Steel fabricators, smithies and site workshops make brackets, base plates and railings from bar, angle, channel and plate. Sawing and drilling take minutes for each piece. They need a floor-standing ironworker: one powered machine that punches, notches and shears cold mild steel, worked by one person whose hands stay on the stock. It stands on a concrete floor indoors, among scale and grinding dust, and works through a shift in short bursts.

We expect to sell 200 a year. We build machine tools. We have plate and sheet cutting, presses, welding, turning, milling, gear cutting, heat treatment, grinding and painting. Foundries, forges, moulders, extruders and makers of hydraulic, pneumatic and electrical equipment supply us.

| Need | Target or limit |
|---|---|
| Steel to be cut | shear strength 360 N/mm² |
| Holes for M24 bolts | 26 mm, in 12 mm plate |
| Flat bar | 300 × 12 mm |
| Sections | angle 75 × 75 × 8; channel 100 × 50 and 75 × 40 |
| Notch in 8 mm plate | at least 45 wide and 80 deep |
| Pace, stroke by stroke | at least 20 a minute |
| Control | one command gives one stroke, even if held |
| Supply | 3 × 400 V, 16 A; no other service |
| Room, without any loose control and its lead | 1,300 × 850 mm, 1,800 high |
| Mass | 1,500 kg at most, lifted on one crane hook |
| Guards over the drive | open only with a tool |
| Cost to build | €9,000 at most |

The designer's answer:

**What the stock asks for**

A 26 mm hole in 12 mm plate takes π × 26 × 12 × 360 = 353 kN. Flat bar cut by parallel blades would take 300 × 12 × 360 = 1,296 kN, so the upper blade gets rake: 11 mm over its 358 mm. I estimate 630 kN with sharp edges, still to be tested. A full notch in 8 mm plate should take about 530 kN, and I size for 600.

A 36 mm stroke lets each tool open clear of the stock and still pass its partner.

**36 kW from a 16 A socket**

At 30.3 strokes a minute, mid-stroke speed is 18 mm × 3.17 rad/s = 57 mm/s. Against 630 kN that is 36 kW, for an instant. The supply gives about 8 kW at a shaft.

| Drive | At the brief's limits | Verdict |
|---|---|---|
| Hydraulic cylinder | 8 kW moves 630 kN at 13 mm/s: 2.8 s downward alone, of 3 s for the cycle | needs a two-speed pump or accumulator, which adds cost |
| Flywheel on the slow shaft | 26 kJ at 30.3 rpm needs 5,200 kg m² | far too big |
| Flywheel on a fast shaft, with gears and clutch | 26 kJ at 750 rpm needs 8.5 kg m² | chosen |

A 4 kW, 1,440 rpm motor drives three belts down to 750 rpm. Gears of 16:86 and 15:69 bring that to 30.3. The flywheel and the big belt pulley sit at opposite ends of one shaft and both store energy. I expect the largest cut to slow them by 18 %, to be tested.

To save floor, the motor stands under the flywheel on a 20° slope and slides down it to tighten the belts.

**One slide for every station**

A rocking beam would be simple to pivot. But 263 mm from its pivot, an 18 mm swing each way moves the notching blade 18²/(2 × 263) = 0.6 mm sideways, against a 0.2 mm cutting gap. A straight slide keeps that gap.

An eccentric with 18 mm throw drives a block in the slide's window. The punch is top left, the notcher top right, the section shear in the middle and the flat shear below. Angle and channel lie with their legs at 45° to the stroke, so every leg is sheared.

The notcher tilts the slide: 600 kN × 263 mm over guides 613 mm apart is 257 kN, or about 35 N/mm² on the 172 × 50 upper gib, less its groove, holes and bevels. Its bronze yields at about 140; edge pressure and wear are still to be tested.

The notcher's arm is one of the slide's hard spots. I estimate 510 N/mm² in its corner at 72 mm thickness, against 550 at yield in plate over 60 thick. At the slide's general 50 mm it would be about 730, so only this arm is thicker.

**A frame that opens at the back**

One thick plate with an overhung eccentric puts all 630 kN on one 80 mm journal: 630,000/(80 × 61) = 129 N/mm². Two 31.75 mm plates, 52 apart, halve that. Ten fitted tie bolts hold them.

The front plate is welded to the stand. The rear one unbolts, so the slide comes out backward. Six bronze thrust screws behind the shear blades set the slide's play.

**One press, one stroke**

An air-operated friction clutch could stop the slide anywhere, but it would need its own compressor here and costs more. The cost aim decides for a sprung pin, 40 mm across, that drops into one of four pockets in the last gear. Friction included, I reckon 17 kN m there. At 100 mm radius that is 170 kN, or 135 N/mm² of shear in the pin.

A pedal pulls a wire and, through a pawl, swings the trip lever away from the pin. Early in the stroke the pin's head knocks the pawl off. The lever springs back and its wedge draws the pin at the top, whether or not the pedal is held. A band brake stops the shaft. A plunger bolts the pull lever for tool changes.

**Materials and processes at 200 a year**

| Pieces | Material | Process, and what it asks |
|---|---|---|
| Stand | S235 | cut, welded; flat parts |
| Frame plates | S355 | cut, welded, stress relieved, then bored |
| Slide | 42CrMo4 | flame cut, milled, ground; stock all round |
| Bull gear, countershaft | 20MnCr5 | turned, hobbed, case hardened; run-out for the hob |
| First gear | C45 | hobbed, induction hardened |
| Eccentric shaft, clutch collar | 34CrNiMo6 | bought quenched and tempered; turned, splined |
| Flywheel, pulleys | cast iron | sand cast; draft and rounded webs |
| Main and eccentric bushes, wear plates; bull gear's bush, gibs, pads, thrust screws | CuAl10; CuSn12 | turned or milled |
| Blades and die; punch | D2; S7 | machined soft, hardened, ground |
| Guard sheets | DC01 | laser cut, bent, rolled |
| Clear panes | PC | routed |

Bought in: motor, belts, rolling bearings, starter parts, Bowden cable, index plunger, hinges, brake lining, lifting eye, grease nipples, keys and fasteners.

**Building it from front to back**

1. Weld the stand with the front plate, and the rear frame separately; relieve and bore both.
2. Fit tie bolts, gibs and upper guide blocks; hang in the slide with its moving tools, then the drive block and eccentric shaft.
3. Close with the rear plate, tighten the ties, shim its foot and set the thrust screws.
4. Fit dies, fixed blades, hold-downs and table.
5. Fit gears, flywheel shaft and gear guard, then flywheel, clutch, brake, trip and the rear guard.
6. Mount motor and belts, wire the starter, turn one stroke by hand with the lock pulled out, then fit the other guards and the pedal.

**Against the brief**

| Target | Verdict |
|---|---|
| 26 mm hole in 12 mm plate | size met: the punch enters its die by 3 mm. The 353 kN is below the 600 I size for, but the punch's arm has still to be worked out |
| Flat 300 × 12 | to be tested: the bar fits, but the 630 kN is an estimate and holds for sharp blades only |
| Angle and channels | slots fit; forces to be tested |
| Notch | size met: 50 × 90; force to be tested |
| 20 strokes a minute | met in light cuts: 2.0 s a turn plus up to 0.5 s until a pocket arrives, which leaves 0.5 s of the 3 for the foot; to be tested in the largest cut, which slows the flywheel |
| One stroke per command | to be tested |
| 16 A supply | missed: the 230 V controls need a neutral, which the brief doesn't offer. A 400/230 V transformer must feed them instead; its size and place have to be worked out, as the starter's rail has only 34 mm free. 8.5 A running; run-up to be tested |
| Room | missed once the shears have their tunnels: about 1,150 × 766 × 1,600 as modelled, with the motor slid right down and the lock's knob out, but about 1,200 deep with the tunnels' mouths an arm's reach, 850 mm, behind the blades |
| Mass, one hook | met on paper: 1,330 kg by my sum of the pieces, which leaves 170 for the tunnels, transformer and other changes below; to be weighed. One M16 eye, rated 1,600 kg |
| Drive guards | met: all are screwed or welded on |
| €9,000 | not costed; served by the pin clutch, plate frame and small motor. Suppliers' prices and shop hours must be added up before release |
| Floor, dust, shift work | the feet have holes for four M20 anchors; rolling bearings are sealed and the starter's box is IP54 as bought, but scale can reach the slide's greased guides: wipers have to be worked out, and wear and motor heat tested over a shift |

I see these weak spots:

- Dull blades need 20 to 30 % more force and there is no mechanical overload device. A shear plate under the slide's lower wear plate must break first, and the punch's arm and a thicker notcher arm outlast it; all three have to be worked out, with fatigue.
- The notcher's gap admits plate thicker than 8 mm, which overloads it. A fixed guard with a 9 mm slot, at least 80 mm from the blade, must keep out thicker plate and fingers. The seat ends 39 mm beside the blade, so the slot needs ledges, and plate that rises with the blade will pull on the guard; both have to be worked out.
- The last gears' flanks run close to their limit in the largest cut, by my estimate. Their life has to be worked out with dull blades too, and the gears made wider if it falls short.
- A tripped stroke cannot be stopped. Adjustable guards must keep fingers from punch and shears; openings and distances have to be worked out.
- After a stop the flywheel coasts, and the pedal still works unless the lock is in. A solenoid must hold the lock out only while the contactor is in, and the lock must also catch a pedal pressed part way, so every stop bolts it.
- The flaps behind the shears lift by hand and have no interlock. Fixed tunnels, too long for a hand to reach the blades, must replace them; they overrun the 850 mm depth, which is still to be solved.

None of these changes, nor the transformer or the wipers, is in the model that follows yet. All hold up its release.

design.py (build123d, millimetres) builds the pieces and their assembly, and ends with product, the parts list, where each made piece names the folder of its shop programs. Its other words: bodies: what moves as one, the first standing still; joins: how the copies of a body hold; joints: a tree, each at 0 in the pose drawn; after: joints that move first; holds_by: the pair that keeps a setting, or hand, or load; stops: copies that meet at the end of a range; loops: pins that close a linkage; couples: gears, screws, belts and cables; followers: pushed along until they touch; springs: their two ends; cables: drawn only; order: each copy with the way it comes from, and how far; show: about six seconds of the product at work; comes_out: pulls right out; along: threaded on before the wire is fixed; in_place: wound, tied or threaded where it sits; carries: the load of its use; yearly: how many are made in a year; spec: the ratings, loads, sizes and flows of such a product; drives: what moves each axis; tools: tool points with their payload; harnesses: wires and cables with their ends, holds and runs, cut to length. Part 1 of 7:

FILE: design.py
"""Mechanical flywheel ironworker, 600 kN: punch, notcher, section shear and flat shear on one slide.

x = 0 is the slide's middle, y = 0 the middle between the frame plates, z = 0 the floor.
The slide stands at top dead centre and the pedal is up; seen from the front, flywheel and
eccentric turn anticlockwise. Upright plates are drawn lying, their (x, y) being the machine's
(x, z) and their top the front; shafts and wheels are drawn along z, with +z to the front.
front() stands both up.
"""

import math
from functools import cache

from build123d import *


def polar(radius, angle, about=(0, 0)):
    return about[0] + radius * math.cos(math.radians(angle)), about[1] + radius * math.sin(math.radians(angle))


def diagonals(radius):
    """Four places on a circle, between the axes."""
    return [polar(radius, 45 + 90 * k) for k in range(4)]


def both(x, *heights):
    """Places at -x and +x, at each height."""
    return [(side * x, z) for z in heights for side in (-1, 1)]


def around(centre, points):
    return [(centre[0] + x, centre[1] + y) for x, y in points]


def meshed(line, wheel_turn, pinion, wheel):
    """The turn of a pinion whose teeth stand in the gaps of a wheel; line is the direction to that wheel."""
    return (line + (180 + (line + 180 - wheel_turn) * wheel) / pinion) % (360 / pinion)


def mirrored(side):
    """The corners of an outline about x = 0, from those of its right side."""
    return side + [(-x, *rest) for x, *rest in reversed(side)]


# ---- Stock thicknesses
SHIM, SHEET = 0.91, 1.9
T3, T5, T6, T8, T10, T13, T16, T19, T25, T32, T38, T51 = 3.04, 4.76, 6.35, 7.94, 9.53, 12.7, 15.88, 19.05, 25.4, 31.75, 38.1, 50.8

# ---- Standard parts, by thread size
PITCH = {4: 0.7, 5: 0.8, 6: 1, 8: 1.25, 10: 1.5, 12: 1.75, 16: 2, 20: 2.5, 24: 3, 27: 2, 36: 2, 50: 1.5}
THREAD_RELIEF = {12: (9.4, 4), 16: (13, 4), 20: (16.4, 5), 24: (19.6, 6), 27: (24, 5), 36: (33, 4)}  # DIN 76 diameter, width
CLEAR = {4: 4.5, 5: 5.5, 6: 6.6, 8: 9, 10: 11, 12: 13.5, 16: 17.5, 20: 22}
CAP_HEAD = {5: (8.5, 4), 6: (10, 5), 8: (13, 6), 10: (16, 8), 12: (18, 10), 16: (24, 14)}  # ISO 4762: head, key
SUNK_HEAD, SUNK_KEY = {8: 17.92, 10: 22.4, 12: 26.88}, {8: 5, 10: 6, 12: 8}  # ISO 10642: across the head's cone; its key
HEXAGON = {5: (8, 3.5, 4.7), 8: (13, 5.3, 6.8), 10: (16, 6.4, 8.4), 12: (18, 7.5, 10.8), 16: (24, 10, 14.8), 20: (30, 12.5, 18), 24: (36, 15, 21.5)}  # flats, head, nut
WASHER = {8: (8.4, 16, 1.6), 10: (10.5, 20, 2), 12: (13, 24, 2.5), 20: (21, 37, 3), 24: (25, 44, 4)}  # ISO 7089
KEY = {28: (8, 7, 4, 3.3), 45: (14, 9, 5.5, 3.8)}  # DIN 6885 by shaft: b, h, t1, t2
SPLINE_MODULE, GEAR_SPLINE, COLLAR_SPLINE, BROACH_SHIFT = 1.5, 37, 50, 0.04  # hobbed involute splines, centred on their flanks: teeth; the hub's play, as a profile shift
SPLINE_TIP_PLAY, SPLINE_NECK = 0.4, (0.2, 18, 3)  # the hob's run-out: depth under the roots, width, corner
LARGE_WASHER = {5: (5.3, 15, 1.2), 6: (6.4, 18, 1.6), 12: (13, 37, 3)}  # DIN 9021
LOCK_WASHER, LOCK_NUT_H = (10.2, 18.1, 2.2), {10: 11.4, 12: 14.4}  # DIN 127 B, M10; ISO 7040
SLOTTED_NUT = (70, 11, 6, 2.5)  # DIN 981 KM10: across, high; slots wide, deep
CARRIAGE_BOLT = (10, 45, 26, 24, 5, 6)  # DIN 603: thread, length, threaded length; head across, high; square neck
NIPPLE_D, NIPPLE_PITCH, NIPPLE_DEPTH = 10, 1, 8  # M10 x 1 for DIN 71412 nipples
GREASE_WAY_D = NIPPLE_D - NIPPLE_PITCH
TAP_DEPTH = {5: 10, 6: 12, 8: 18, 10: 20, 12: 24, 16: 30, 27: 34}  # of blind threads
LEAD_IN, DOWEL_GRIP, CENTRE_D, UNDERCUT = 1, 0.02, 8, (0.3, 3)  # chamfer of seats; 60 degree centre holes; depth and width of a grinding undercut

# ---- Base
FOOT_W, FOOT_L, FOOT_X = 160, 754, (-644, 258)
ANCHOR_D, ANCHOR_Y = 24, 330  # for M20 floor anchors
BASE_HALF = 183
DECK_X, DECK_Z = (-325, 339), 223
UNDER_DECK = DECK_Z - T32
RIGHT_LEG_X, LEG_HALF = 304, 372
SLOPE, SLOPE_START = 20, (-720, 72)  # the motor plate's top face
PANEL_Y = 180
POST_X, POST_W, POST_HOLES_Z = (-166, RIGHT_LEG_X - 15), 30, (52, 168)
LUG_SCREW = (-665, 46)
PANEL_SCREWS = [LUG_SCREW, *[(x, z) for x in POST_X for z in POST_HOLES_Z]]
GUSSET_X, GUSSET_L, GUSSET_H = (-273, 299), 88, 72

# ---- Frame
INNER = 26  # half the gap between the plates
FACE, MID_PLATE = INNER + T32, INNER + T32 / 2
CRANK = (0, 1070)
FRAME_LEFT, FRAME_RIGHT, FRAME_TOP, TOP_LEFT_X, SHOULDER_X = -310, 329, 1267, -415, -447
LEDGE_Z, THROAT_TOP, THROAT_X, THROAT_RELIEF = 735, 932, 243, (256, 912)
THROAT_RELIEF_D, LEDGE_HOLES_X = 2 * (THROAT_TOP - THROAT_RELIEF[1]), (272, 310)
FRAME_OUTLINE = [
    (FRAME_LEFT, DECK_Z), (FRAME_RIGHT, DECK_Z), (FRAME_RIGHT, LEDGE_Z), (THROAT_X, LEDGE_Z, 20), (THROAT_RELIEF[0], THROAT_TOP),
    (FRAME_RIGHT, THROAT_TOP), (FRAME_RIGHT, FRAME_TOP), (TOP_LEFT_X, FRAME_TOP), (SHOULDER_X, 1244),
    (SHOULDER_X, 1120, 40), (-515, 1010, 60), (-515, 830, 60), (FRAME_LEFT, 655, 40),  # lobe round the flywheel shaft
]
TIE_X, TIE_D, TIE_HEAD = 226, 30, 48
TIE_THREAD = (24, 4 - 2 * FACE, -30 - 2 * FACE)  # size, shoulder, tip
TIE_ROOT_R = 1.5  # corners of the thread's relief; the nuts are tightened to 500 N m
TIE_HEXAGON = (17, 14)  # beyond the tip, for the spanner that holds the bolt: flats, length
LOWER_TIES_Z, UPPER_TIES_Z, GUIDE_DOWELS_Z = (459, 714), (1126, 1200), (334, 591)
LOBE_TIES = [(-390, 1140), (-370, 790)]
TIES = [*both(TIE_X, *LOWER_TIES_Z, *UPPER_TIES_Z), *LOBE_TIES]
REAR_FOOT_Z, FOOT_BAR_W, FOOT_BAR_BOLTS = DECK_Z + SHEET, 90, [(x, FACE + 55) for x in (-236, -70, 90, 245)]
PAD_D, PAD_SINK, PAD_HOLE_D, GUIDE_DOWEL_D = 50, 6, 6, 10
SECTION_EXIT_Z, FLAT_EXIT = (570, 808), (-196, 196, 285, 374, 20)  # ways out through the rear plate
SECTION_EXIT = mirrored([(140, SECTION_EXIT_Z[0], 30), (140, 680, 30), (82, SECTION_EXIT_Z[1], 20)])
RIB_Z, RIB_HALF, RIB_W, RIB_TAPER = FLAT_EXIT[3] + 4, 255, 90, (45, 50)  # a rib over the flat shear's way out takes the lowest thrust screws' load to the ties
BOLSTER_H = 75
FRONT_PADS = [*both(112, 526, 1226), (112, 964), (-88, 908)]  # each is greased through its middle
REAR_PADS = both(112, 1233)  # behind the bull gear: they are greased from the plate's edges
THRUST_SCREWS = both(112, 437, 526) + both(155, 765)  # behind the blades: they take the shears' thrust and set the slide's play
THRUST_D, THRUST_L, THRUST_HEAD, THRUST_HEAD_D, THRUST_FLATS = 50, 56, 10, 47, 41  # M50 x 1.5
BUSH_NIPPLE, FACE_NIPPLE = (0, 1197), (0, 905)
EDGE_NIPPLES, NIPPLE_POCKET = [(SHOULDER_X, REAR_PADS[0][1]), (FRAME_RIGHT, REAR_PADS[1][1]), (FRAME_RIGHT, CRANK[1])], (20, 11)  # across, deep
LIFTER_HOLES = both(63, 857)

# ---- Slide and its guides
STROKE = 36
THROW = STROKE / 2
SLIDE_T, SLIDE_HALF, YOKE_HALF, SLIDE_BOTTOM, SLIDE_TOP = 50, 180, 194, 400, 1533
SLIDE_FACE = SLIDE_T / 2
PAD_PLAY, GIB_PLAY, BLADE_GAP = 0.05, 0.05, 0.2
HEAD_X = (-300, 308)
NOSE_END, NOSE_Z, NOSE_SCREW_X = 305, (836, 882), 284
NOSE_SCREW_L, NOSE_REACH = 90, 3  # it strikes a bending tool of up to 100 kN that is bolted to the ledge, and screws down to stand out 23
NOTCH_ARM_T, NOTCH_ARM_X, NOTCH_ARM_Z, NOTCH_ARM_BLEND = 72, 60, (1310, 1350), 60  # the notcher's arm is left thicker; it tapers out over the frame
GIB_EDGE, GUIDE_W, LOWER_GUIDE_X, UPPER_GUIDE_X = 2, 56, TIE_X, 235
LOWER_GIB_X, UPPER_GIB_X = ((edge + GIB_PLAY, x - GUIDE_W / 2 - SHIM) for edge, x in ((SLIDE_HALF, LOWER_GUIDE_X), (YOKE_HALF, UPPER_GUIDE_X)))
LOWER_GUIDE_Z, LOWER_GIB_Z, LOWER_PULLS_Z = (DECK_Z, 740), (355, 735), (410, 635)
UPPER_GUIDE_Z, UPPER_PULLS_Z = (1072, 1244), (1082, 1172)
LOWER_GREASE_Z, UPPER_GREASE_Z, GREASE_PIPE_D, GREASE_PIPE_L, LONG_PIPE_L = 570, 1098, 12, 72, 200
ZIGZAG_STEP, ZIGZAG_SWING, ZIGZAG_W, ZIGZAG_DEPTH = 66, 15, 6, 1  # the gibs' grease grooves
LOWER_ZIGZAG, UPPER_ZIGZAG = range(-2, 3), range(3)  # their corners, counted from the inlet
BLOCK, BLOCK_T, WEAR_T, WEAR_L, WEAR_END_T, WEAR_SCREW_X, YOKE_W, YOKE_R = 180, 49.6, 20, 210, 8, 70, 218, 24
WEAR_SINK, WEAR_GROOVE, FEED_D, OUTLET_D = 2, (8, 1.5), 6, 4  # screw heads under the sliding face; grease groove and holes
EYE_X, EYE_SEAT_Z, EYE_SEAT_D = -150, 1528, 36
SLIDE_EYE = (16, 27, 34, 60, 11, 42)  # thread, its length; collar; ring, its bar, its centre over the seat
SLIDE_NIPPLE_Z, SLIDE_WAY_D, PLUG_DEPTH = 1318, 8.5, 14

# ---- Gearing: 1440 rpm, belts to 750, two pairs of gears to 30 strokes a minute
MOTOR_RPM, MOTOR_TORQUE, MOTOR_SHAFT_D = 1440, 26.5, 28
MOTOR_PULLEY_D, BIG_PULLEY_D = 275, 528  # pitch diameters
FIRST_MODULE, FIRST_PINION, FIRST_WHEEL, FIRST_SHIFT = 4, 16, 86, 0.4
FINAL_MODULE, FINAL_PINION, FINAL_WHEEL, FINAL_SHIFT = 6, 15, 69, 0.5  # case-hardened for 17 kN m: 630 kN at mid-stroke with the bushes' friction
FINAL_CASE, FINAL_LEAD = 1.1, 0.05  # depth of the case; degrees, right-handed: the pinion's teeth lean as the bull gear does under load
BACKLASH, HOB_TIP = 0.04, 0.15  # modules: off each wheel's teeth; the radius that forms the roots
FIRST_RATIO, FINAL_RATIO = FIRST_WHEEL / FIRST_PINION, FINAL_WHEEL / FINAL_PINION
RATIO = BIG_PULLEY_D / MOTOR_PULLEY_D * FIRST_RATIO * FINAL_RATIO
FIRST_LINE, FINAL_LINE = 30, 11  # slopes of the lines of centres
COUNTER = polar(-FINAL_MODULE * (FINAL_PINION + FINAL_WHEEL) / 2, FINAL_LINE, CRANK)
FLY = polar(-FIRST_MODULE * (FIRST_PINION + FIRST_WHEEL) / 2, FIRST_LINE, COUNTER)
COUNTER_TURN = meshed(FINAL_LINE, 0, FINAL_PINION, FINAL_WHEEL)
FLY_TURN = meshed(FIRST_LINE, COUNTER_TURN, FIRST_PINION, FIRST_WHEEL)

# ---- Eccentric shaft and main bearings
JOURNAL_D, ECCENTRIC_D, ECCENTRIC_BUSH_D, RUN_PLAY = 80, 140, 152, 0.1
PAD_PRESS, BUSH_PRESS = 0.06, 0.08
JOURNAL_PLAY = RUN_PLAY + BUSH_PRESS  # a bush closes by its interference when it is pressed in
ECCENTRIC_Z, JOURNAL_FILLET, BUSH_GROOVE = CRANK[1] + THROW, 1.5, (1.5, 3)  # the bushes' grease groove: deep, wide
YOKE_Z = [ECCENTRIC_Z + side * (BLOCK / 2 + RUN_PLAY / 2 + WEAR_T) for side in (-1, 1)]
FLANGE_D, FLANGE_T, SPIGOT_D, MAIN_BUSH_D, BUSH_Y = 182, 18, 120, 92, (25.15, 86)
FLANGE_CIRCLE, FLANGE_SINK = 76, 10
FLANGE_SCREWS = diagonals(FLANGE_CIRCLE)
FLANGE_JACKS = [polar(FLANGE_CIRCLE, angle) for angle in (75, 280)]
BUSH_PIN_AT, BUSH_PIN = polar(47.5, 23), (6, 12)  # in the seam of flange and bush, it keeps their grease holes in line

# ---- Flywheel shaft and countershaft; y is counted outward from the middle
# Sealed and greased for life: bore, outside, width. The outer rings slide into H7 bores; the front ones lie between a shoulder and a cover, the rear ones float.
FLY_BEARING, GEAR_BEARING, PINION_BEARING = (50, 110, 27), (60, 110, 34), (50, 90, 28)  # 6310-2RS, BS2-2212-2RS, BS2-2210-2RS
FRONT_SEAT_Y, REAR_SEAT_Y, SEAT_SHOULDER, COVER_PLAY = 29, 28, 4, 0.1
FLY_JOURNAL_Y, GEAR_JOURNAL_Y = (FRONT_SEAT_Y + FLY_BEARING[2], REAR_SEAT_Y + FLY_BEARING[2]), FRONT_SEAT_Y + GEAR_BEARING[2]
FRONT_BORES, REAR_BORES = [(FLY, FLY_BEARING[1]), (COUNTER, GEAR_BEARING[1])], [(FLY, FLY_BEARING[1])]
FLY_COLLAR_D, COUNTER_COLLAR_D, PINION_COLLAR_D, FLY_SEAT_D, SPACER_SEAT_D = 58, 70, 58, 45, 49.5
COUNTER_D, COUNTER_HOLE_D, SEAT_FILLET, SLEEVE_PLAY = 80, 86, 1, 0.2  # the countershaft, and its way through the rear plate
JOURNAL_GRIP, HUB_PLAY, RACEWAY = 0.01, 0.02, 2  # k5 under the bearings, g6 under the hubs
COVER_D, COVER_T, COVER_SCREWS = 150, 10, diagonals(65)
FIRST_PINION_Y, FIRST_GEAR_Y, FIRST_HUB_Y, GEAR_NECK_Y = (78, 136), (82, 132), (72, 124), 68
FINAL_PINION_Y, BULL_GEAR_Y, BULL_HUB_L, BULL_BUSH_Y, BULL_BUSH_D = (61, 158), (63, 180.5), 94, (86.1, 180.9), 95
BULL_GEAR_W, SHAFT_OUTLET = BULL_GEAR_Y[1] - BULL_GEAR_Y[0], -sum(BULL_BUSH_Y) / 2
BULL_TEETH_Y, CLUTCH_FACE_D = 157, 330  # behind its teeth the bull gear steps down to pass the pinion's housing
PINION_SEAT_Y = FINAL_PINION_Y[1] + 1  # the pinion runs between its bearings
CIRCLIP, CIRCLIP_GROOVE = (2, 5.1, 6.9, 6.3, 2.5), (47, 2.15)  # DIN 471, 50: thick, wide; lugs high, apart; their holes. Groove across, wide
CIRCLIP_Y = PINION_SEAT_Y + PINION_BEARING[2]
COUNTER_TAIL_Y = CIRCLIP_Y + 7
HOUSING_D, HOUSING_BORE, HOUSING_Y, HOUSING_MOUTH = 166, 114, (FACE - 5, 191), 40  # it is centred in a recess of the rear plate
HOUSING_L, HOUSING_GRIP = HOUSING_Y[1] - HOUSING_Y[0], 110
HOUSING_HOLES, HOUSING_SCREWS = ([polar(69, turn + 180 + 54 * k) for k in range(-2, 3)] for turn in (0, FINAL_LINE))
FIRST_HUB_D, FIRST_RIM_D, BULL_DISH, SLING_D = 110, 280, (70, 170, 65), 40  # recess between hub and rim: radii, depth; sling holes
FIRST_SLINGS, BULL_SLINGS = diagonals(95), [polar(138, 90 * k) for k in range(4)]
FLYWHEEL_D, FLYWHEEL_W, BIG_PULLEY_W, MOTOR_PULLEY_W, WHEEL_DRAFT, WHEEL_EDGE = 496, 110, 105, 50, 2, 1  # the big pulley is the second flywheel
FLYWHEEL_HUB_Y, PULLEY_HUB_Y, MOTOR_HUB_Y = (152, 247), (188, 303), (180, 248)
FLYWHEEL_HUB_L, PULLEY_HUB_L, MOTOR_HUB_L = (end - start for start, end in (FLYWHEEL_HUB_Y, PULLEY_HUB_Y, MOTOR_HUB_Y))
END_WASHER_D, END_WASHER_T, END_BOLTS = 70, T8, [(0, -13), (0, 13)]  # two bolts, so that no drag can undo them
MOTOR_KEY_L, WHEEL_KEY_L = 50, 90
BELT_W, BELT_H, BELT_TOP, BELT_PITCH, GROOVE_ANGLE, GROOVE_DEPTH = 13, 8, 3.3, 15, 38, 13  # ISO 4183 section A
BELTS_Y = [MOTOR_HUB_Y[1] - 10 - BELT_PITCH * k for k in range(3)]
FLYWHEEL = (FLY_SEAT_D, 95, FLYWHEEL_HUB_L, FLYWHEEL_D, 70, FLYWHEEL_W, 36, 60)  # bore; hub across, long; rim across, deep, wide; web; windows
BIG_PULLEY = (FLY_SEAT_D, 90, PULLEY_HUB_L, BIG_PULLEY_D + 2 * BELT_TOP, 65, BIG_PULLEY_W, 25, 100)
MOTOR_PULLEY = (MOTOR_SHAFT_D, 60, MOTOR_HUB_L, MOTOR_PULLEY_D + 2 * BELT_TOP, 24, MOTOR_PULLEY_W, 16, 0)  # its plain web closes the belt guard round the motor's shaft

# ---- Pin clutch, single-stroke trip and drag brake
COLLAR_D, COLLAR_Y = 276, (181, 291)
PIN_CIRCLE, PIN_D, PIN_BODY, PIN_SHANK_D, PIN_TAIL_D, PIN_ROOT_R = 100, 40, 66, 28, 18, 1
PIN_GAP, POCKET_DEPTH = 2.5, 16  # drawn, the pin stands so far off the bull gear; let go, its tip lands on the pocket's floor
PIN_TRAVEL, PIN_TIP_Y, PIN_FLOOR_Y, PIN_HEAD_T = PIN_GAP + POCKET_DEPTH, BULL_GEAR_Y[1] + PIN_GAP, 283, 12
COLLAR_TURN = 5 * 360 / COLLAR_SPLINE  # five teeth past the eccentric's low side
PIN_REST = 270 + COLLAR_TURN
PIN_AT = polar(PIN_CIRCLE, PIN_REST, CRANK)
PIN_SLOT, PIN_EDGE, PIN_PLAY, PIN_HEAD_PLAY = 2.5, 0.3, 0.06, 0.2
PIN_GUIDE, PIN_GUIDE_D, PIN_GUIDE_L, PIN_GUIDE_DEPTH = (0, -30), 12, 60, 20
PIN_HEAD = mirrored([(12, -41, 6), (12, 9, 2), (6, 10, 4), (6, 24, 2)])  # x leads, y points outward
POCKETS, POCKET_ARC, POCKET_W = [PIN_REST + 90 * k for k in range(4)], 15, PIN_D + 0.5
LEVER_PIVOT, LEVER_Y, LEVER_W, LEVER_SWING, LEVER_PLAY = (275, 955), (292, 292 + T25), 40, 9, 0.2  # the pin is free after 5.2 degrees
LEVER_T, LEVER_Z = LEVER_Y[1] - LEVER_Y[0], (LEVER_PIVOT[1] - LEVER_W / 2, LEVER_PIVOT[1] + LEVER_W / 2)
PULL_Y = (LEVER_Y[1] + LEVER_PLAY, LEVER_Y[1] + LEVER_PLAY + T16)  # the pull lever lies behind the trip lever, on the same pivot
PIN_THREAD = (LEVER_Y[1] - PIN_TIP_Y, LEVER_Y[1] + PIN_HEAD_T + 16 - PIN_TIP_Y)  # M12, counted from the tip
# The wedge's places count along the pin's way from where it rests. The pin leaves its pocket 2 degrees before that, and the shaft coasts up the last of the ramp.
WEDGE_R, WEDGE_END, RAMP_ANGLE, RAMP_TOP, RAMP_TIP = 111, 36, 30, 5.5, 3
RAMP_FOOT = RAMP_TOP - (LEVER_T - RAMP_TIP) / math.tan(math.radians(RAMP_ANGLE))
OVERRUN_STOP, OVERRUN_DOWEL = polar(24, PIN_REST + 90, polar(120, PIN_REST, CRANK)), (10, 35)  # it catches the pin's head if the brake is slack
TOOTH_X, TOOTH_TOP, TOOTH_ROOT_R = (158, 172), 997, 6
PAWL_PIVOT, PAWL_HUB_D, PAWL_FOOT_X, PAWL_GAP, PAWL_FILLET, PAWL_SWING = (160, 1034), 26, (-9, 3), 0.5, 4, 26
PAWL_TAIL, PAWL_ARM = (55, 124, 12), (42, 14)  # length, direction, width; length, width
PIVOT_D, STOP_DOWEL_D, PAWL_DOWEL_L, WIRE_HOLE_D = 22, 12, 40, 4
SPRING_SEAT, LEVER_SEAT, PAWL_SEAT, WIRE_ROOM = (13, 3), (20, 3), (18.5, 3), (9, 30)  # across, deep
TRIP_POSTS, TRIP_PLATE_Y, TRIP_HOLE_D = [LEVER_PIVOT, (225, 870)], LEVER_Y[0] - LEVER_PLAY, 16.5
TRIP_POST_L, PIVOT_SHOULDER = TRIP_PLATE_Y - T10 - SHIM - FACE, PULL_Y[1] + LEVER_PLAY - TRIP_PLATE_Y
TRIP_POST_D, POST_FLATS, PIVOT_FLATS, PIVOT_THREAD_L = 40, (36, TRIP_POST_L - 40, TRIP_POST_L - 15), 30, 35
LEVER_STOP, TOOLING_HOLE = (225, LEVER_Z[1] + STOP_DOWEL_D / 2), (115, LEVER_PIVOT[1])
PAWL_STOP, REST_DOWEL_L = (182, PAWL_PIVOT[1] + (PAWL_ARM[1] + STOP_DOWEL_D) / 2), 50
PULL_OUTLINE = [(144, LEVER_Z[0], 20), *[(LEVER_PIVOT[0], z) for z in LEVER_Z], (174, LEVER_Z[1], 8), (174, 1015, 10), (198, 1035, 10), (198, 1063, 15), (144, 1063, 25)]
TRIP_OUTLINE = [(144, 845, 10), (243, 845, 15), (308, 960, 30), (210, 1064, 15), (144, 1064, 5)]
WIRE_X, WIRE_Y, LEVER_SPRING_Y, CABLE_BLOCK_Z = 190, sum(PULL_Y) / 2, sum(LEVER_Y) / 2, (860, 912)
LEVER_BORE_D, PULL_BORE_D, LEVER_SEAT_X = 16, 13.5, WIRE_X - 2  # the levers' springs run in bores, so that they can't bow out or, if they break, fall away
LEVER_SPRING_Z, PULL_SPRING_Z = (874, LEVER_Z[0] + LEVER_SEAT[1]), (882, LEVER_Z[0] + SPRING_SEAT[1])
LOCK_AT, LOCK_Y, LOCK_HOLE_D, LOCK_LUG_W, LOCK_PORT_D = (165, LEVER_PIVOT[1]), PULL_Y[1] + 1, 8.5, 36, 33  # the trip lock bolts the pull lever
LOCK_SCREWS, CABLE_BLOCK_X = [(LOCK_AT[0], z) for z in (872, 900)], (LOCK_AT[0] - LOCK_LUG_W / 2, WIRE_X + 12)
PLUNGER_THREAD, PLUNGER_HEXAGON, PLUNGER_KNOB, PLUNGER_D, PLUNGER_TRAVEL = (16, 1.5, 12), (19, 8), (31, 26), 8, 8  # size, pitch, length; across, high
PAWL_SPRING_Z = (LEVER_Z[1] - PAWL_SEAT[1], PAWL_PIVOT[1] - PAWL_ARM[1] / 2 + PAWL_SEAT[1])
BRAKE_Y, LINING_T, BRAKE_BOLT_X, BRAKE_EAR, BRAKE_ANCHOR, BRAKE_SPRING_L, BRAKE_CAP_T = (216, 256), 5, 178, 27.5, 25, 45, T5
BRAKE_EAR_END, BRAKE_BEND = BRAKE_BOLT_X + 16, 5

# ---- Punch station
PUNCH_X, PUNCH_D, PUNCH_L, PUNCH_HEAD, PUNCH_TIP_Z = -278, 26, 60, (32, 8), 1361  # the punch is under the hood
STEM_D, STEM_L, STEM_COLLAR, NUT_FLATS, NUT_Z, NUT_RELIEF = 36, 21, 15, 41, (-7, 21), (3, 7)  # M36 x 2 for the coupling nut
STEM_STUD_D, STEM_STUD_L, STEM_ROOT_R = 27, 30, 1  # M27 x 2 takes the stripping pull
PUNCH_FILLET, PUNCH_TAPER = 0.5, [(PUNCH_D / 2, 0), (PUNCH_D / 2 - 0.2, 25), (PUNCH_D / 2, 30)]  # the taper eases stripping
PUNCH_SEAT_Z = PUNCH_TIP_Z + PUNCH_L + STEM_L
DIE_TOP, DIE_D, DIE_H, DIE_CLEARANCE, DIE_PLAY = 1328, 50, 36, 1.5, 0.04
DIE_LAND, DIE_GROOVE, SLUG_HOLE_D, STRIPPER_HOLE_D, SEAT_SCREW_Z = 6, (1.5, 10.4), 33, PUNCH_D + 2, 14
HOLDER_W, HOLDER_L, HOLDER_FOOT, HOLDER_BOSS, DIE_SCREW_Z = 68, 116, 25, 74, 1305
HOLDER_SCREWS = both(20, -47, 47)
STRIPPER_Z, STRIPPER_T, STRIPPER_X, STRIPPER_SCREW_X = 1352, T16, (-26, 67), 50  # x counts from the punch; a key reaches the screws beside the die holder
PUNCH_GUARD_H, PUNCH_GUARD_SCREWS = 82, both(30, STRIPPER_T / 2)  # it comes off with the stripper and bares the coupling nut

# ---- Notcher
NOTCH_X, NOTCH_SEAT_Z, NOTCH_EDGE_Z, NOTCH_SCREWS_X = (218, 308), 1407, (1363, 1359), (250, 276)
NOTCH_DOWELS_X, SEAT_DOWELS_X, TOOL_DOWEL, DOWEL_SEAT = (229, 297), (242, 296), (12, 32), 18  # they keep blade and knives in line; pressed in so deep
DOWEL_SOCKET = TOOL_DOWEL[1] - DOWEL_SEAT + 1
SEAT_X, SEAT_HALF, SEAT_EAR, SEAT_R, SEAT_CHIN = (222, 364), 64, (196, 1294), 3, (16, 9)
KNIFE_T, KNIFE_H, KNIFE_SCREWS_X, KNIFE_SCREW_Z = 12, 34, (251, 299), 1310
KNIFE_Y = SLIDE_FACE + BLADE_GAP
KNIFE_MIDDLE, KNIFE_END = sum(KNIFE_SCREWS_X) / 2, NOTCH_X[1] + BLADE_GAP + KNIFE_T
SIDE_KNIFE_L = 2 * (KNIFE_MIDDLE - NOTCH_X[0])
SEAT_SCREWS = [(x, side * 48) for x in (209, 275, 317) for side in (-1, 1)]
SCRAP_END, SCRAP_W, SCRAP_R = NOTCH_X[1] + 4, 54, 6
SCREW_GRIP, QUENCH_R = 30, 0.762  # steel under the heads of the blade's screws; the corner round them
KNIFE_RELIEF, KNIFE_SINK, NUT_POCKET_D = 2, 1.2, 26  # degrees; screw heads behind the edge; room for a socket on the end knife's nut
NUT_POCKET_X = KNIFE_END + SEAT_HALF - KNIFE_Y - KNIFE_T

# ---- Ways out for slugs and notching scrap, between the frame plates
SLUG_CHUTE, NOTCH_CHUTE = ((-257, FRAME_TOP - 2), -1, 218), ((200, 1293), 1, 148)  # upper end, side that it falls to, length
CHUTE_SLOPE, CHUTE_BEND, CHUTE_FLANGE, CHUTE_SCREWS = 30, 9, (95, 148), [(108, -23), (136, -23)]
CHUTE_SECTION = [(INNER, -34), (INNER, 0), (1 - INNER, 0)]
SHELF_AT, SHELF_SECTION = (-585, 985), [(0, 28), (0, 0), (165, 0)]
BIN_X, BIN_TUBE, BIN_H = -499, (150, 50, 3, 6), 130  # EN 10219 hollow section: long, wide, wall, corner

# ---- Section shear
SECTION_HALF, SECTION_SILL, SECTION_LINTEL, SECTION_BLADE_TOP, SECTION_CORNER, PRY_HALF = 160, 586, 836, 824, 10, 132
SILL_CORNER = 25  # the window's loaded corners
SECTION_WINDOW = mirrored([(SECTION_HALF, SECTION_SILL, SILL_CORNER), (SECTION_HALF, SECTION_LINTEL, SECTION_CORNER)])
MOVING_HALF, MOVING_Z, MOVING_T = 145, (600, 826), 25
MOVING_SCREWS, BLADE_SINK, SECTION_SHIM_W, SECTION_SHIM_T = both(124, 621, 805), 1, 20, 1.52
ANGLE_HEEL, ANGLE_LEG = (-16, 742), 80  # takes angle to 75 x 75 x 8
CHANNELS = [((-71, 664), 100, 50), ((48, 679), 75, 40)]  # middle of the web's back, height, flange
BLADE_SLOTS, HOLD_SLOTS = (11, 1.5, 1), (12, 5, 2.5)  # width, room beside a channel, corner radius
MOVING_SLOTS = (*BLADE_SLOTS, 5)  # with this rake in degrees the angle takes 250 kN and the 100 channel 180
FLANGE_ROOM, TONGUE_R, HEEL_RELIEF = 11, 9, 0.4  # clear of the flanges and roots of DIN 1026 channel and EN 10056 angle; corner radii that a heel stands back
HOLD_HALF, HOLD_Z, HOLD_CORNER, HOLD_TRAVEL = 216, (589, 829), (34, 24), 34
HOLD_Y = FACE + T25
STUD_X, STUDS_Z, STUD_D, STUD_SLOT_W, STUD_NOSE = 185, (630, 770), 24, 24.5, 27
STUD_WASHER_Y = HOLD_Y + T19
STUD_SHOULDER = STUD_WASHER_Y - THREAD_RELIEF[20][1] - FACE  # under the hold-down's face, so that the nuts clamp it to the side bars
STUD_ROOT, STUD_FLATS = 28, (21, 5, 20)
SIDE_BAR_X, SIDE_BAR_L, SIDE_BAR_SCREWS, SIDE_BAR_SINK = (148, 214), 200, both(180, 678, 722), 17
SILL_BAR_HALF, SILL_BAR_Z, SILL_BOLTS = 88, (553, 597), both(65, 567)
BRACKET_Z, BRACKET_W, BRACKET_H, BRACKET_T, NUT_BLOCK_W, NUT_BLOCK_L, NUT_BLOCK_EDGE, BRACKET_BOLT_X = 509, 160, 44, 19, 62, 60, 2, 60
SCREW_Y, SCREW_TOP, SCREW_FOOT, HANDWHEEL_D, HANDWHEEL_Z = HOLD_Y + T19 / 2, 572, 6, 94, 398
HANDWHEEL_BORE, HANDWHEEL_HUB, HANDWHEEL_HOLE_D, HANDWHEEL_HOLES = 16, 28, 12, [polar(26, 90 + 120 * k) for k in range(3)]
HANDWHEEL_SECTION = [(14.5, 1), (15, 16, 3), (HANDWHEEL_D / 2, 16, 6), (HANDWHEEL_D / 2 - 0.5, 34, 4), (HANDWHEEL_D / 2 - 10, 34, 4),
                     (HANDWHEEL_D / 2 - 12, 23, 3), (16, 23, 3), (15, HANDWHEEL_HUB)]
HUB_PIN_D, HUB_PIN_Z = 5, 8

# ---- Flat shear
TABLE_Z, TABLE_W, TABLE_L, TABLE_SLOTS_Y, TABLE_SLOT = 355, 390, 210, (66, 156), (280, 12)
FLAT_HALF = 196
FLAT_WINDOW = mirrored([(FLAT_HALF, TABLE_Z, 20), (FLAT_HALF, 412, 25), (127, 460, 30)])
FLAT_BLADE_L, FLAT_BLADE_T, LOWER_BLADE_H, LOWER_BLADE_CORNER = 358, 20, 48, 8
FLAT_RELIEF, BLADE_REBATE = 1, FLAT_BLADE_T + SHIM + KNIFE_Y - INNER  # degrees; depth of the lower blade's seat
REBATE = (-FLAT_BLADE_L / 2 - 1, FLAT_BLADE_L / 2 + 1, TABLE_Z - LOWER_BLADE_H, TABLE_Z + 2 * SECTION_CORNER, SECTION_CORNER)  # it ends short of the window's corners
UPPER_EDGE_Z, UPPER_SEAT_Z, UPPER_SCREW_Z, LOWER_SCREW_Z = (379, 390), 462, 418, 329
UPPER_SCREWS = [(x, UPPER_SCREW_Z) for x in (-150, 0, 150)]
LOWER_SCREWS, LOWER_SINK = [(x, LOWER_SCREW_Z) for x in (-150, -50, 50, 150)], 1.5
APRON_W, APRON_Z, APRON_NOTCH_W, TABLE_RIB_X, TABLE_BOLTS = 250, 240, 32, 105, both(60, 265)

# ---- Behind the shears: flaps that only swing outward, and a chute for the flat shear's offcuts
HINGE_D, HINGE_L, HINGE_PIN_D, HINGE_REACH, HINGE_WEB = 12, 60, 7, 7, 4  # weld-on hinges; their webs reach so far from the axis
SECTION_HINGE, SECTION_HINGE_X, FLAP_LAP = (FACE + HINGE_REACH, SECTION_EXIT_Z[1] + 5), 42, 6  # axis (y, z)
FLAT_HINGE, FLAT_HINGE_X, FLAT_FLAP_L, FLAT_FLAP_LEAN = (FACE + RIB_W + T6 + HINGE_REACH, RIB_Z + T19 / 2), 140, 110, 20
FLAP_SWING, HINGE_BAR_SCREWS_X = 88, (-95, 95)
OFFCUT_TOP, OFFCUT_SLOPE, OFFCUT_L, OFFCUT_HALF, TONGUE_HALF = (-24, 322), 20, 225, 200, 178  # upper end (y, z); the tongue bridges the gap between the plates
OFFCUT_FLANGE, OFFCUT_SCREWS = (110, 32), [(130, 20), (195, 20)]  # along the chute, over its floor
OFFCUT_SECTION = [(-OFFCUT_HALF, OFFCUT_FLANGE[1]), (-OFFCUT_HALF, -T3), (OFFCUT_HALF, -T3), (OFFCUT_HALF, OFFCUT_FLANGE[1])]
CHEEK_SCREWS = [polar(over, 90 - OFFCUT_SLOPE, polar(along, -OFFCUT_SLOPE, OFFCUT_TOP)) for along, over in OFFCUT_SCREWS]

# ---- The slide's plate
SLIDE_OUTLINE = [
    (-SLIDE_HALF, SLIDE_BOTTOM), (SLIDE_HALF, SLIDE_BOTTOM),
    (SLIDE_HALF, 800, 50), (240, NOSE_Z[0], 20), (NOSE_END, NOSE_Z[0]), (NOSE_END, NOSE_Z[1]), (235, NOSE_Z[1], 20), (YOKE_HALF, 918, 30),
    (YOKE_HALF, 1280), (170, 1340, 90), (170, NOTCH_SEAT_Z, 47), (HEAD_X[1], NOTCH_SEAT_Z), (HEAD_X[1], SLIDE_TOP, 10),
    (HEAD_X[0], SLIDE_TOP, 10), (HEAD_X[0], PUNCH_SEAT_Z), (-233, PUNCH_SEAT_Z, 62), (-SLIDE_HALF, 1395, 70),
    (-SLIDE_HALF, 1312, 60), (-YOKE_HALF, 1286), (-YOKE_HALF, 860, 60), (-SLIDE_HALF, 800, 60),
]
SLIDE_WINDOW = mirrored([(60, 616, 20), (116, 672, 50), (116, 715, 50), (80, 812, 35)])  # the sections pass through it
YOKE_RELIEF, YOKE_RELIEF_H, YOKE_RELIEF_R = 9, 32, 70  # the yoke's lower corners carry punch and notcher, and sweep out into its legs
YOKE_OUTLINE = mirrored([(YOKE_W / 2 - YOKE_RELIEF, YOKE_Z[0], YOKE_R), (YOKE_W / 2 + YOKE_RELIEF, YOKE_Z[0] + YOKE_RELIEF_H, YOKE_RELIEF_R), (YOKE_W / 2, YOKE_Z[1], YOKE_R)])

# ---- Hood
HOOD_X, HOOD_TOP, HOOD_HALF, HOOD_BEND = (-303, 312), 1538, 49, 12
HOOD_SEAM = HOOD_TOP - 36  # the rear cheek is welded on
FLAP_NECK, FLAP_HALF, FLAP_SHOULDER = HOOD_HALF - HOOD_BEND - 2 * SHEET, HOOD_HALF - 2 * SHEET, HOOD_TOP - HOOD_BEND  # the end flaps widen under the bends
HOOD_CHEEK = [
    (HOOD_X[0], HOOD_TOP), (HOOD_X[0], STRIPPER_Z), (-186, STRIPPER_Z), (-186, FRAME_TOP), (194, FRAME_TOP), (194, 1303, 10),
    (173, 1326, 45), (178, 1369), (216, 1369), (216, NOTCH_SEAT_Z, 5), (HOOD_X[1], NOTCH_SEAT_Z), (HOOD_X[1], HOOD_TOP),
]
HOOD_BOLTS, HOOD_SCREWS, HOOD_HOLES = both(154, 1286), [(-281, 1376), (-244, 1376)], [(249, 1432), (287, 1432)]
HOOD_REAR_BOLTS = [(HOOD_BOLTS[0][0], 1345), HOOD_BOLTS[1]]  # clear of the bull gear's guard
ARCH_W, ARCH_Z = 35, (1291, 1333)
EYE_SLOT, HOOD_LUG, FLAP_RELIEF = (16, 40), (40, 38, 8), 6  # reach each way, width; width, height, corner
ARM_Y, ARM_PREP, LUG_PREP = 28, 8.5, 4  # inner face of the stripper arms; their bevels and the hood lugs' for the welds on both sides, which are dressed flush
ARM_OUTLINE = [(-183, FRAME_TOP), (-25, FRAME_TOP), (-25, 1400, 40), (-110, 1490, 40), (-190, 1490, 30), (-250, 1417, 30), (-298, 1402),
               (-298, STRIPPER_Z + STRIPPER_T), (-183, STRIPPER_Z + STRIPPER_T, 12)]

# ---- Motor, IEC 112M B3 with a side terminal box
MOTOR_H, MOTOR_A, MOTOR_B, MOTOR_C, MOTOR_FOOT_T = 112, 190, 140, 70, 14
MOTOR_SHAFT_L, MOTOR_R, MOTOR_L, COWL_L, COWL_WALL = 60, 120, 375, 115, 1.5
MOTOR_KEY_Z, MOTOR_TAP_L, FAN_Z, FAN_BLADES = -(MOTOR_SHAFT_L + MOTOR_KEY_L) / 2, 24, (300, 335), 7
FINS, FINS_ARC, FINS_Z = 22, (-45, 220), (40, MOTOR_L - COWL_L + 14)  # number; first angle, range; ends
COWL_SCREWS_Z, COWL_SCREWS = MOTOR_L - COWL_L + 8, [60 + 90 * k for k in range(4)]
GRILLE_D, GRILLE_SINK, GRILLE_PITCH, GRILLE_HOLE = 172, 3, 12, 7.5
MOTOR_EYE_Z, MOTOR_EYE = 130, (8, 13, 20, 36, 8, 18.5)  # DIN 580 M8
MOTOR_UP_SLOPE, MOTOR_TAKE_UP, MOTOR_SLOT_W = 233, (-45, 25), 11  # down the slope tightens the belts
MOTOR_SLOT = (MOTOR_TAKE_UP[0], 50)  # with the guard off the motor goes further up, and the belts are laid on slack
MOTOR = polar(MOTOR_H, 90 + SLOPE, polar(MOTOR_UP_SLOPE, SLOPE, SLOPE_START))
MOTOR_Y = MOTOR_HUB_Y[0]
MOTOR_BOLTS = [(MOTOR_UP_SLOPE + s, y) for s, y in both(MOTOR_A / 2, MOTOR_Y - MOTOR_C, MOTOR_Y - MOTOR_C - MOTOR_B)]
MOTOR_ENTRY = (-150, -15, 180)  # cable entry of the terminal box
BELT_CENTRES = math.dist(MOTOR, FLY)
PULLEYS = [(*MOTOR, MOTOR_PULLEY_D / 2), (*FLY, BIG_PULLEY_D / 2)]
BELT_LINE = math.degrees(math.atan2(FLY[1] - MOTOR[1], FLY[0] - MOTOR[0]))

# ---- Guards
FLY_GUARD_R, FLY_GUARD_Y, FLY_GUARD_FLAT, FLY_GUARD_TILT = 287, (147, 268), 255, -7
GEAR_GUARD_R, GEAR_GUARD_Y, GEAR_GUARD_DROP = 198, (62, FLY_GUARD_Y[0] - SHEET), 31
GEAR_GUARD_NOTCHES = [(-10, 31, 17), (30, 43, 8), (76, 90, 8), (132, 149, 8), (169, 190, 8)]  # over the flange, stays and tie bolts: from, to, depth
GEAR_PAN, GEAR_PAN_ARC, GEAR_PAN_LIP, GEAR_PAN_Y = [(*FLY, 82), (*COUNTER, 186)], (107, 336), 48, GEAR_GUARD_Y[1] - T6 - 1
WINDOW_LAP, WINDOW_GAP, LIFT_ROOM, HUB_ROOM = 24, 2, 11, (32, 48)  # beside a stay; beside and over the motor's axis
GEAR_WINDOW_SCREWS = [polar(266, angle, FLY) for angle in (2, 16)]
BELT_GUARD, BELT_GUARD_Y = [(MOTOR[0] - 12, MOTOR[1], 180), (*FLY, FLY_GUARD_R)], (193, 324)
CLUTCH_COVER = [(16, 1082, 178), (170, 865, 40), (*TRIP_POSTS[1], 45), (*LEVER_PIVOT, 40), (176, 1150, 30)]
BULL_GUARD_R, BULL_GUARD_Y, BULL_LIP_X, THROAT_LIP_Z = 235, (59, 184), (-185, 120), 845
BULL_GUARD = [(*CRANK, BULL_GUARD_R), (-262, 1218, 40), (*COUNTER, 92), (*CRANK, BULL_GUARD_R), *[(x, z, r + 10) for x, z, r in CLUTCH_COVER[1:4]]]
CLUTCH_COVER_Y, CABLE_PORT_D = (BULL_GUARD_Y[1] + SHEET, 357), 16
SPRAY_PORT_D, BULL_PORT_ANGLE, BULL_PORTS_Y, PAN_PORT = 8, 35, (105, 155), (325, sum(FIRST_GEAR_Y) / 2)  # open-gear grease is sprayed through them onto the teeth
SHROUD_TUBE, SHROUD_L = (76.1, 2.9), BULL_GUARD_Y[1] - FACE - COVER_T - 3  # EN 10220 tube round the pulley's spacer
STAY_W, STAY_FOOT, STAY_SCREW, STAY_SLOT_END, STAY_LAP, GEAR_STAY_Y = 34, 44, 20, 33, 34, 90
TAB_W, TAB_SCREW, TAB_HOLE_D, WING_GAP = 24, 8, 7, 9
FLY_SHIELD, BELT_SHIELD = (36, 120, 0), (52, 110, 600)  # room round the shaft, reach past it, lower edge
BAFFLE_SLOT_W, BAFFLE_SLOT_SHIFT = 44, -4  # the belts pass through it at any tension

# ---- Starter
BOX, BOX_W, BOX_H, BOX_BASE, BOX_DEPTH, BOX_WALL, BOX_R = (-396, 521), 134, 220, 52, 117, 2.5, 16
BOX_SCREWS, LID_SCREW_Z, TONGUE_W, TONGUE_T = both(45, -85, 85), BOX_BASE + 8, 16, 8
START_AT, STOP_AT, EMERGENCY_AT, SELECTOR_AT, LAMP_AT = (21, 32), (21, -25), (-24, 86), (21, 80), (50, 90)
GLANDS_X, GLAND_RISE, RAIL_Z, RAIL_SCREW_X = (-4, 34), 26, 8, 20
CONTACTOR_X, BREAKER_X, EARTHS_X, NEUTRAL_X, EARTH_SCREW = -36, 50, (-8, -2), 4, (14, -70)
CONTACTOR, BREAKER, TERMINAL = (45, 58, 73, 35, 51), (17.8, 85, 68, 45, 44), (5.2, 47.7, 42, 33.4, 31.5)  # width, height, depth, nose, shoulder
RAIL_L, RAIL_H, RAIL_T, POLE_PITCH, RELAY_PIN_Z = 124, 7.5, 1, 12, 40
RELAY_DROP, RELAY_NOSE, RELAY_DEPTH, CONTACT_DEPTH, LAMP_DEPTH = 74, 60, 70, 50, 36
MOTOR_CABLE_D, SUPPLY_CABLE_D, GLAND_NUT_T = 14, 9, 6
TIE_MOUNT_H, SUPPLY_TIE, FEED_TIE = 4.5, (27, -36), (0, 88)

# ---- Pedal, in its own frame: x along it, the cable toward +x
PEDAL_AT, PEDAL_YAW, PEDAL_LEAN = (23, -577), -9, 1.5
SOLE_X, SOLE_W, SOLE_LIP, SOLE_HOLE, SOLE_HOLE_D = (-130, 166), 120, 22, (-74, 0), 8
SOLE_SECTION = [(SOLE_X[0], 0), (SOLE_X[1] - SOLE_LIP, 0), (SOLE_X[1], (SOLE_X[0] - SOLE_X[1]) * math.tan(math.radians(PEDAL_LEAN)))]  # the lip bites the floor
PEDAL_BOX_L, PEDAL_BOX_W, PEDAL_BOX_H = 121, 110, 112
PEDAL_BOX_SECTION = [(0, -PEDAL_BOX_W / 2), (PEDAL_BOX_L, -PEDAL_BOX_W / 2), (PEDAL_BOX_L, PEDAL_BOX_W / 2), (0, PEDAL_BOX_W / 2)]
PEDAL_HOOD_SECTION = [(-93, 210), (-9, 140), (0, PEDAL_BOX_H), (PEDAL_BOX_L, PEDAL_BOX_H)]
PEDAL_PIVOT, PEDAL_WIRE_Z, PEDAL_SWING = (35, 40), 80, 20  # 13.9 of wire: the clutch trips after 8, and the cable gives up to 3
TREADLE_X, TREADLE_W, TREADLE_Z, TREADLE_BEND_X, TREADLE_RISE = (-109, 22), 84, 69, -18, 14
TREADLE_SECTION = [polar(TREADLE_X[0] - TREADLE_BEND_X, -TREADLE_RISE, (TREADLE_BEND_X, 0)), (TREADLE_BEND_X, 0), (TREADLE_X[1], 0)]
PEDAL_SPRING_AT, SPRING_DOWEL_D, PEDAL_SLEEVE_D, PEDAL_HUB_D, PEDAL_HOLE_D, CRANK_ARM = (10, 26), 10, 16, 22, 8.5, (-6, 12)
SPRING_DOWEL_L, WIRE_D, WIRE_NIPPLE_L, ADJUSTER_THREAD_L, ADJUSTER_Z = 20, 2.5, 8, 28, CABLE_BLOCK_Z[0] - 10
SHEATH_D, ADJUSTER_L = 7, 60

BARREL_NIPPLE, BARREL_AT, CRANK_WIRE_WAY = (8, 12), (sum(CRANK_ARM) / 2, PEDAL_WIRE_Z - PEDAL_PIVOT[1]), (6.5, 1.5)  # across, long; across, under the nipple

# ---- Springs: wire, outside, fitted length, free length, working coils
CLUTCH_SPRING = (3.2, 37.2, PIN_FLOOR_Y - PIN_TIP_Y - PIN_BODY, 92, 6)  # 180 to 265 N: it seats the pin against the drag of the brake
LEVER_SPRING = (2, 15, LEVER_SPRING_Z[1] - LEVER_SPRING_Z[0], 84, 18)  # 80 to 140 N; its coils lie closer than their wire, so that broken ends can't wind into each other
PULL_SPRING = (1.6, 12.5, PULL_SPRING_Z[1] - PULL_SPRING_Z[0], 72, 17)
PAWL_SPRING = (1.25, 18, PAWL_SPRING_Z[1] - PAWL_SPRING_Z[0], 72, 9)
BRAKE_SPRING = (4, 28, BRAKE_SPRING_L, 54, 6)  # 280 N for 40 N m of drag: with the bushes, nearly twice what the slide's weight turns the shaft with
PEDAL_SPRING = (1.6, 15, TREADLE_Z - T5, 80, 12)


# ======== Places

def front(x, y, z, turn=0):
    """The piece's +z points to the front, its +y up."""
    return Pos(x, y, z) * Rot(90, 0, 0) * Rot(0, 0, turn)


def rear(x, y, z):
    """The piece's +z points to the rear."""
    return Pos(x, y, z) * Rot(-90, 0, 0)


def outward(points, y):
    """Places at -y facing the front, then at +y facing the rear."""
    return [front(x, -y, z) for x, z in points] + [rear(x, y, z) for x, z in points]


def sideways(x, y, z):
    """The piece's +z points along x, away from the middle."""
    return Pos(x, y, z) * Rot(0, math.copysign(90, x), 0)


def downward(x, y, z):
    return Pos(x, y, z) * Rot(180, 0, 0)


def on_axis(centre, y, turn=0):
    return front(centre[0], y, centre[1], turn)


def tangent_angle(a, b):
    """Outward direction of the straight that runs anticlockwise from circle a to circle b."""
    return math.degrees(math.atan2(b[1] - a[1], b[0] - a[0]) - math.acos((a[2] - b[2]) / math.dist(a[:2], b[:2])))


def crossings(circles, z, grow=0):
    """Where the left and the right straight round two circles pass a height."""
    sides = [(a, polar(1, tangent_angle(a, b))) for a, b in (circles[::-1], circles)]
    return [x + (radius + grow - (z - level) * normal[1]) / normal[0] for (x, level, radius), normal in sides]


def inside_arc(centre, radius, angle, width=STAY_W, inset=T5):
    """Place and direction of a stay or tab that lies inside a guard's rolled rim."""
    return (*polar(math.sqrt((radius - SHEET) ** 2 - (width / 2) ** 2) - inset, angle, centre), angle)


def inside_straight(a, b, along, inset=T5):
    angle = tangent_angle(a, b)
    return (*polar(along, angle + 90, polar(a[2] - SHEET - inset, angle, a)), angle)


FLY_STAYS = [inside_arc(FLY, FLY_GUARD_R, angle) for angle in (91.5, -55)]
GEAR_STAYS = [inside_arc(COUNTER, GEAR_GUARD_R, angle) for angle in (37, 175)]
BULL_STAYS = [inside_arc(CRANK, BULL_GUARD_R, 45), inside_straight(*BULL_GUARD[2:4], 185), inside_straight(*BULL_GUARD[1:3], 90)]
BELT_STAYS = [FLY_STAYS[0], *[inside_straight(*BELT_GUARD, along) for along in (240, 480)]]
FLY_TABS = [inside_arc(FLY, FLY_GUARD_R, angle, TAB_W, TAB_SCREW) for angle in (110, 165, 222)]
BELT_TABS = [FLY_TABS[0], *[inside_straight(*BELT_GUARD[::-1], along, TAB_SCREW) for along in (20, 290)]]
WINDOW_TABS = [inside_straight(*circles, along, TAB_SCREW) for circles, places in ((BELT_GUARD, (130, 390)), (BELT_GUARD[::-1], (360, 560))) for along in places]
CLUTCH_TABS = [*[inside_arc(CLUTCH_COVER[0], CLUTCH_COVER[0][2], angle, TAB_W, TAB_SCREW) for angle in (70, 140)],
               *[inside_straight(*CLUTCH_COVER[k:k + 2], along, TAB_SCREW) for k, along in ((0, 90), (3, 70))]]
BULL_NOTCHES = [*[(*heel, STAY_W + 4, FACE + 2 * T5) for heel in BULL_STAYS],  # over the stays' feet and one tie nut: place, direction, width, y
                (TIE_X, UPPER_TIES_Z[0], tangent_angle(BULL_GUARD[-1], BULL_GUARD[0]), 46, 104)]
CABLE_PORT = (*inside_straight(*CLUTCH_COVER[1:3], WIRE_X - CLUTCH_COVER[1][0], 0), CABLE_PORT_D, WIRE_Y)
BULL_PORTS = [(*polar(BULL_GUARD_R, BULL_PORT_ANGLE, CRANK), BULL_PORT_ANGLE, SPRAY_PORT_D, y) for y in BULL_PORTS_Y]
FRONT_STAY_SCREWS = [polar(STAY_SCREW, angle, (x, z)) for x, z, angle in FLY_STAYS + GEAR_STAYS]
REAR_STAY_SCREWS = [polar(STAY_SCREW, angle, (x, z)) for x, z, angle in BULL_STAYS + BELT_STAYS]
REAR_CHUTE_SCREWS = [polar(z, 90 - side * CHUTE_SLOPE, polar(side * x, -side * CHUTE_SLOPE, top)) for top, side, _ in (SLUG_CHUTE, NOTCH_CHUTE) for x, z in CHUTE_SCREWS]
ON_SLOPE = Pos(SLOPE_START[0], 0, SLOPE_START[1]) * Rot(0, -SLOPE, 0)
ON_SLUG_CHUTE, ON_NOTCH_CHUTE = (Pos(x, 0, z) * Rot(0, side * CHUTE_SLOPE, 0) for (x, z), side, _ in (SLUG_CHUTE, NOTCH_CHUTE))
ON_MOTOR = on_axis(MOTOR, MOTOR_Y, SLOPE)
ON_OFFCUT_CHUTE = Pos(0, *OFFCUT_TOP) * Rot(-OFFCUT_SLOPE, 0, 0)
ON_SECTION_FLAP, ON_FLAT_FLAP = Pos(0, *SECTION_HINGE), Pos(0, *FLAT_HINGE) * Rot(FLAT_FLAP_LEAN, 0, 0)
ON_ENTRY = ON_MOTOR * Pos(MOTOR_ENTRY)
ON_BOX = on_axis(BOX, -FACE)
ON_LID = ON_BOX * Pos(0, 0, BOX_DEPTH)
ON_RAIL = ON_BOX * Pos(0, RAIL_Z, BOX_WALL + RAIL_H)
ON_GLANDS = [ON_BOX * Pos(x, -BOX_H / 2, GLAND_RISE) * Rot(90, 0, 0) for x in GLANDS_X]
ON_PEDAL = Pos(*PEDAL_AT, 0) * Rot(0, 0, PEDAL_YAW) * Pos(SOLE_X[0], 0, 0) * Rot(0, -PEDAL_LEAN, 0) * Pos(-SOLE_X[0], 0, 0)


def under_slope(x):
    """Height of the motor plate's underside."""
    return SLOPE_START[1] + (x - SLOPE_START[0]) * math.tan(math.radians(SLOPE)) - T16 / math.cos(math.radians(SLOPE))


# ======== Sketches and features

UP, DOWN, LEFT, RIGHT, FRONT, REAR = (0, 0, 1), (0, 0, -1), (-1, 0, 0), (1, 0, 0), (0, -1, 0), (0, 1, 0)
ON_FLOOR = (Align.CENTER, Align.CENTER, Align.MIN)
CUT = Mode.SUBTRACT


def outline(points):
    """A face through corners (x, y) or (x, y, radius)."""
    corners = [p[:2] for p in points]
    if sum(a[0] * b[1] - a[1] * b[0] for a, b in zip(corners, corners[1:] + corners[:1])) < 0:
        corners.reverse()
    with BuildSketch() as sketch:
        Polygon(*corners, align=None)
        for x, y, radius in (p for p in points if len(p) == 3):
            fillet(sketch.vertices().sort_by_distance((x, y, 0))[0], radius)
    return sketch.sketch
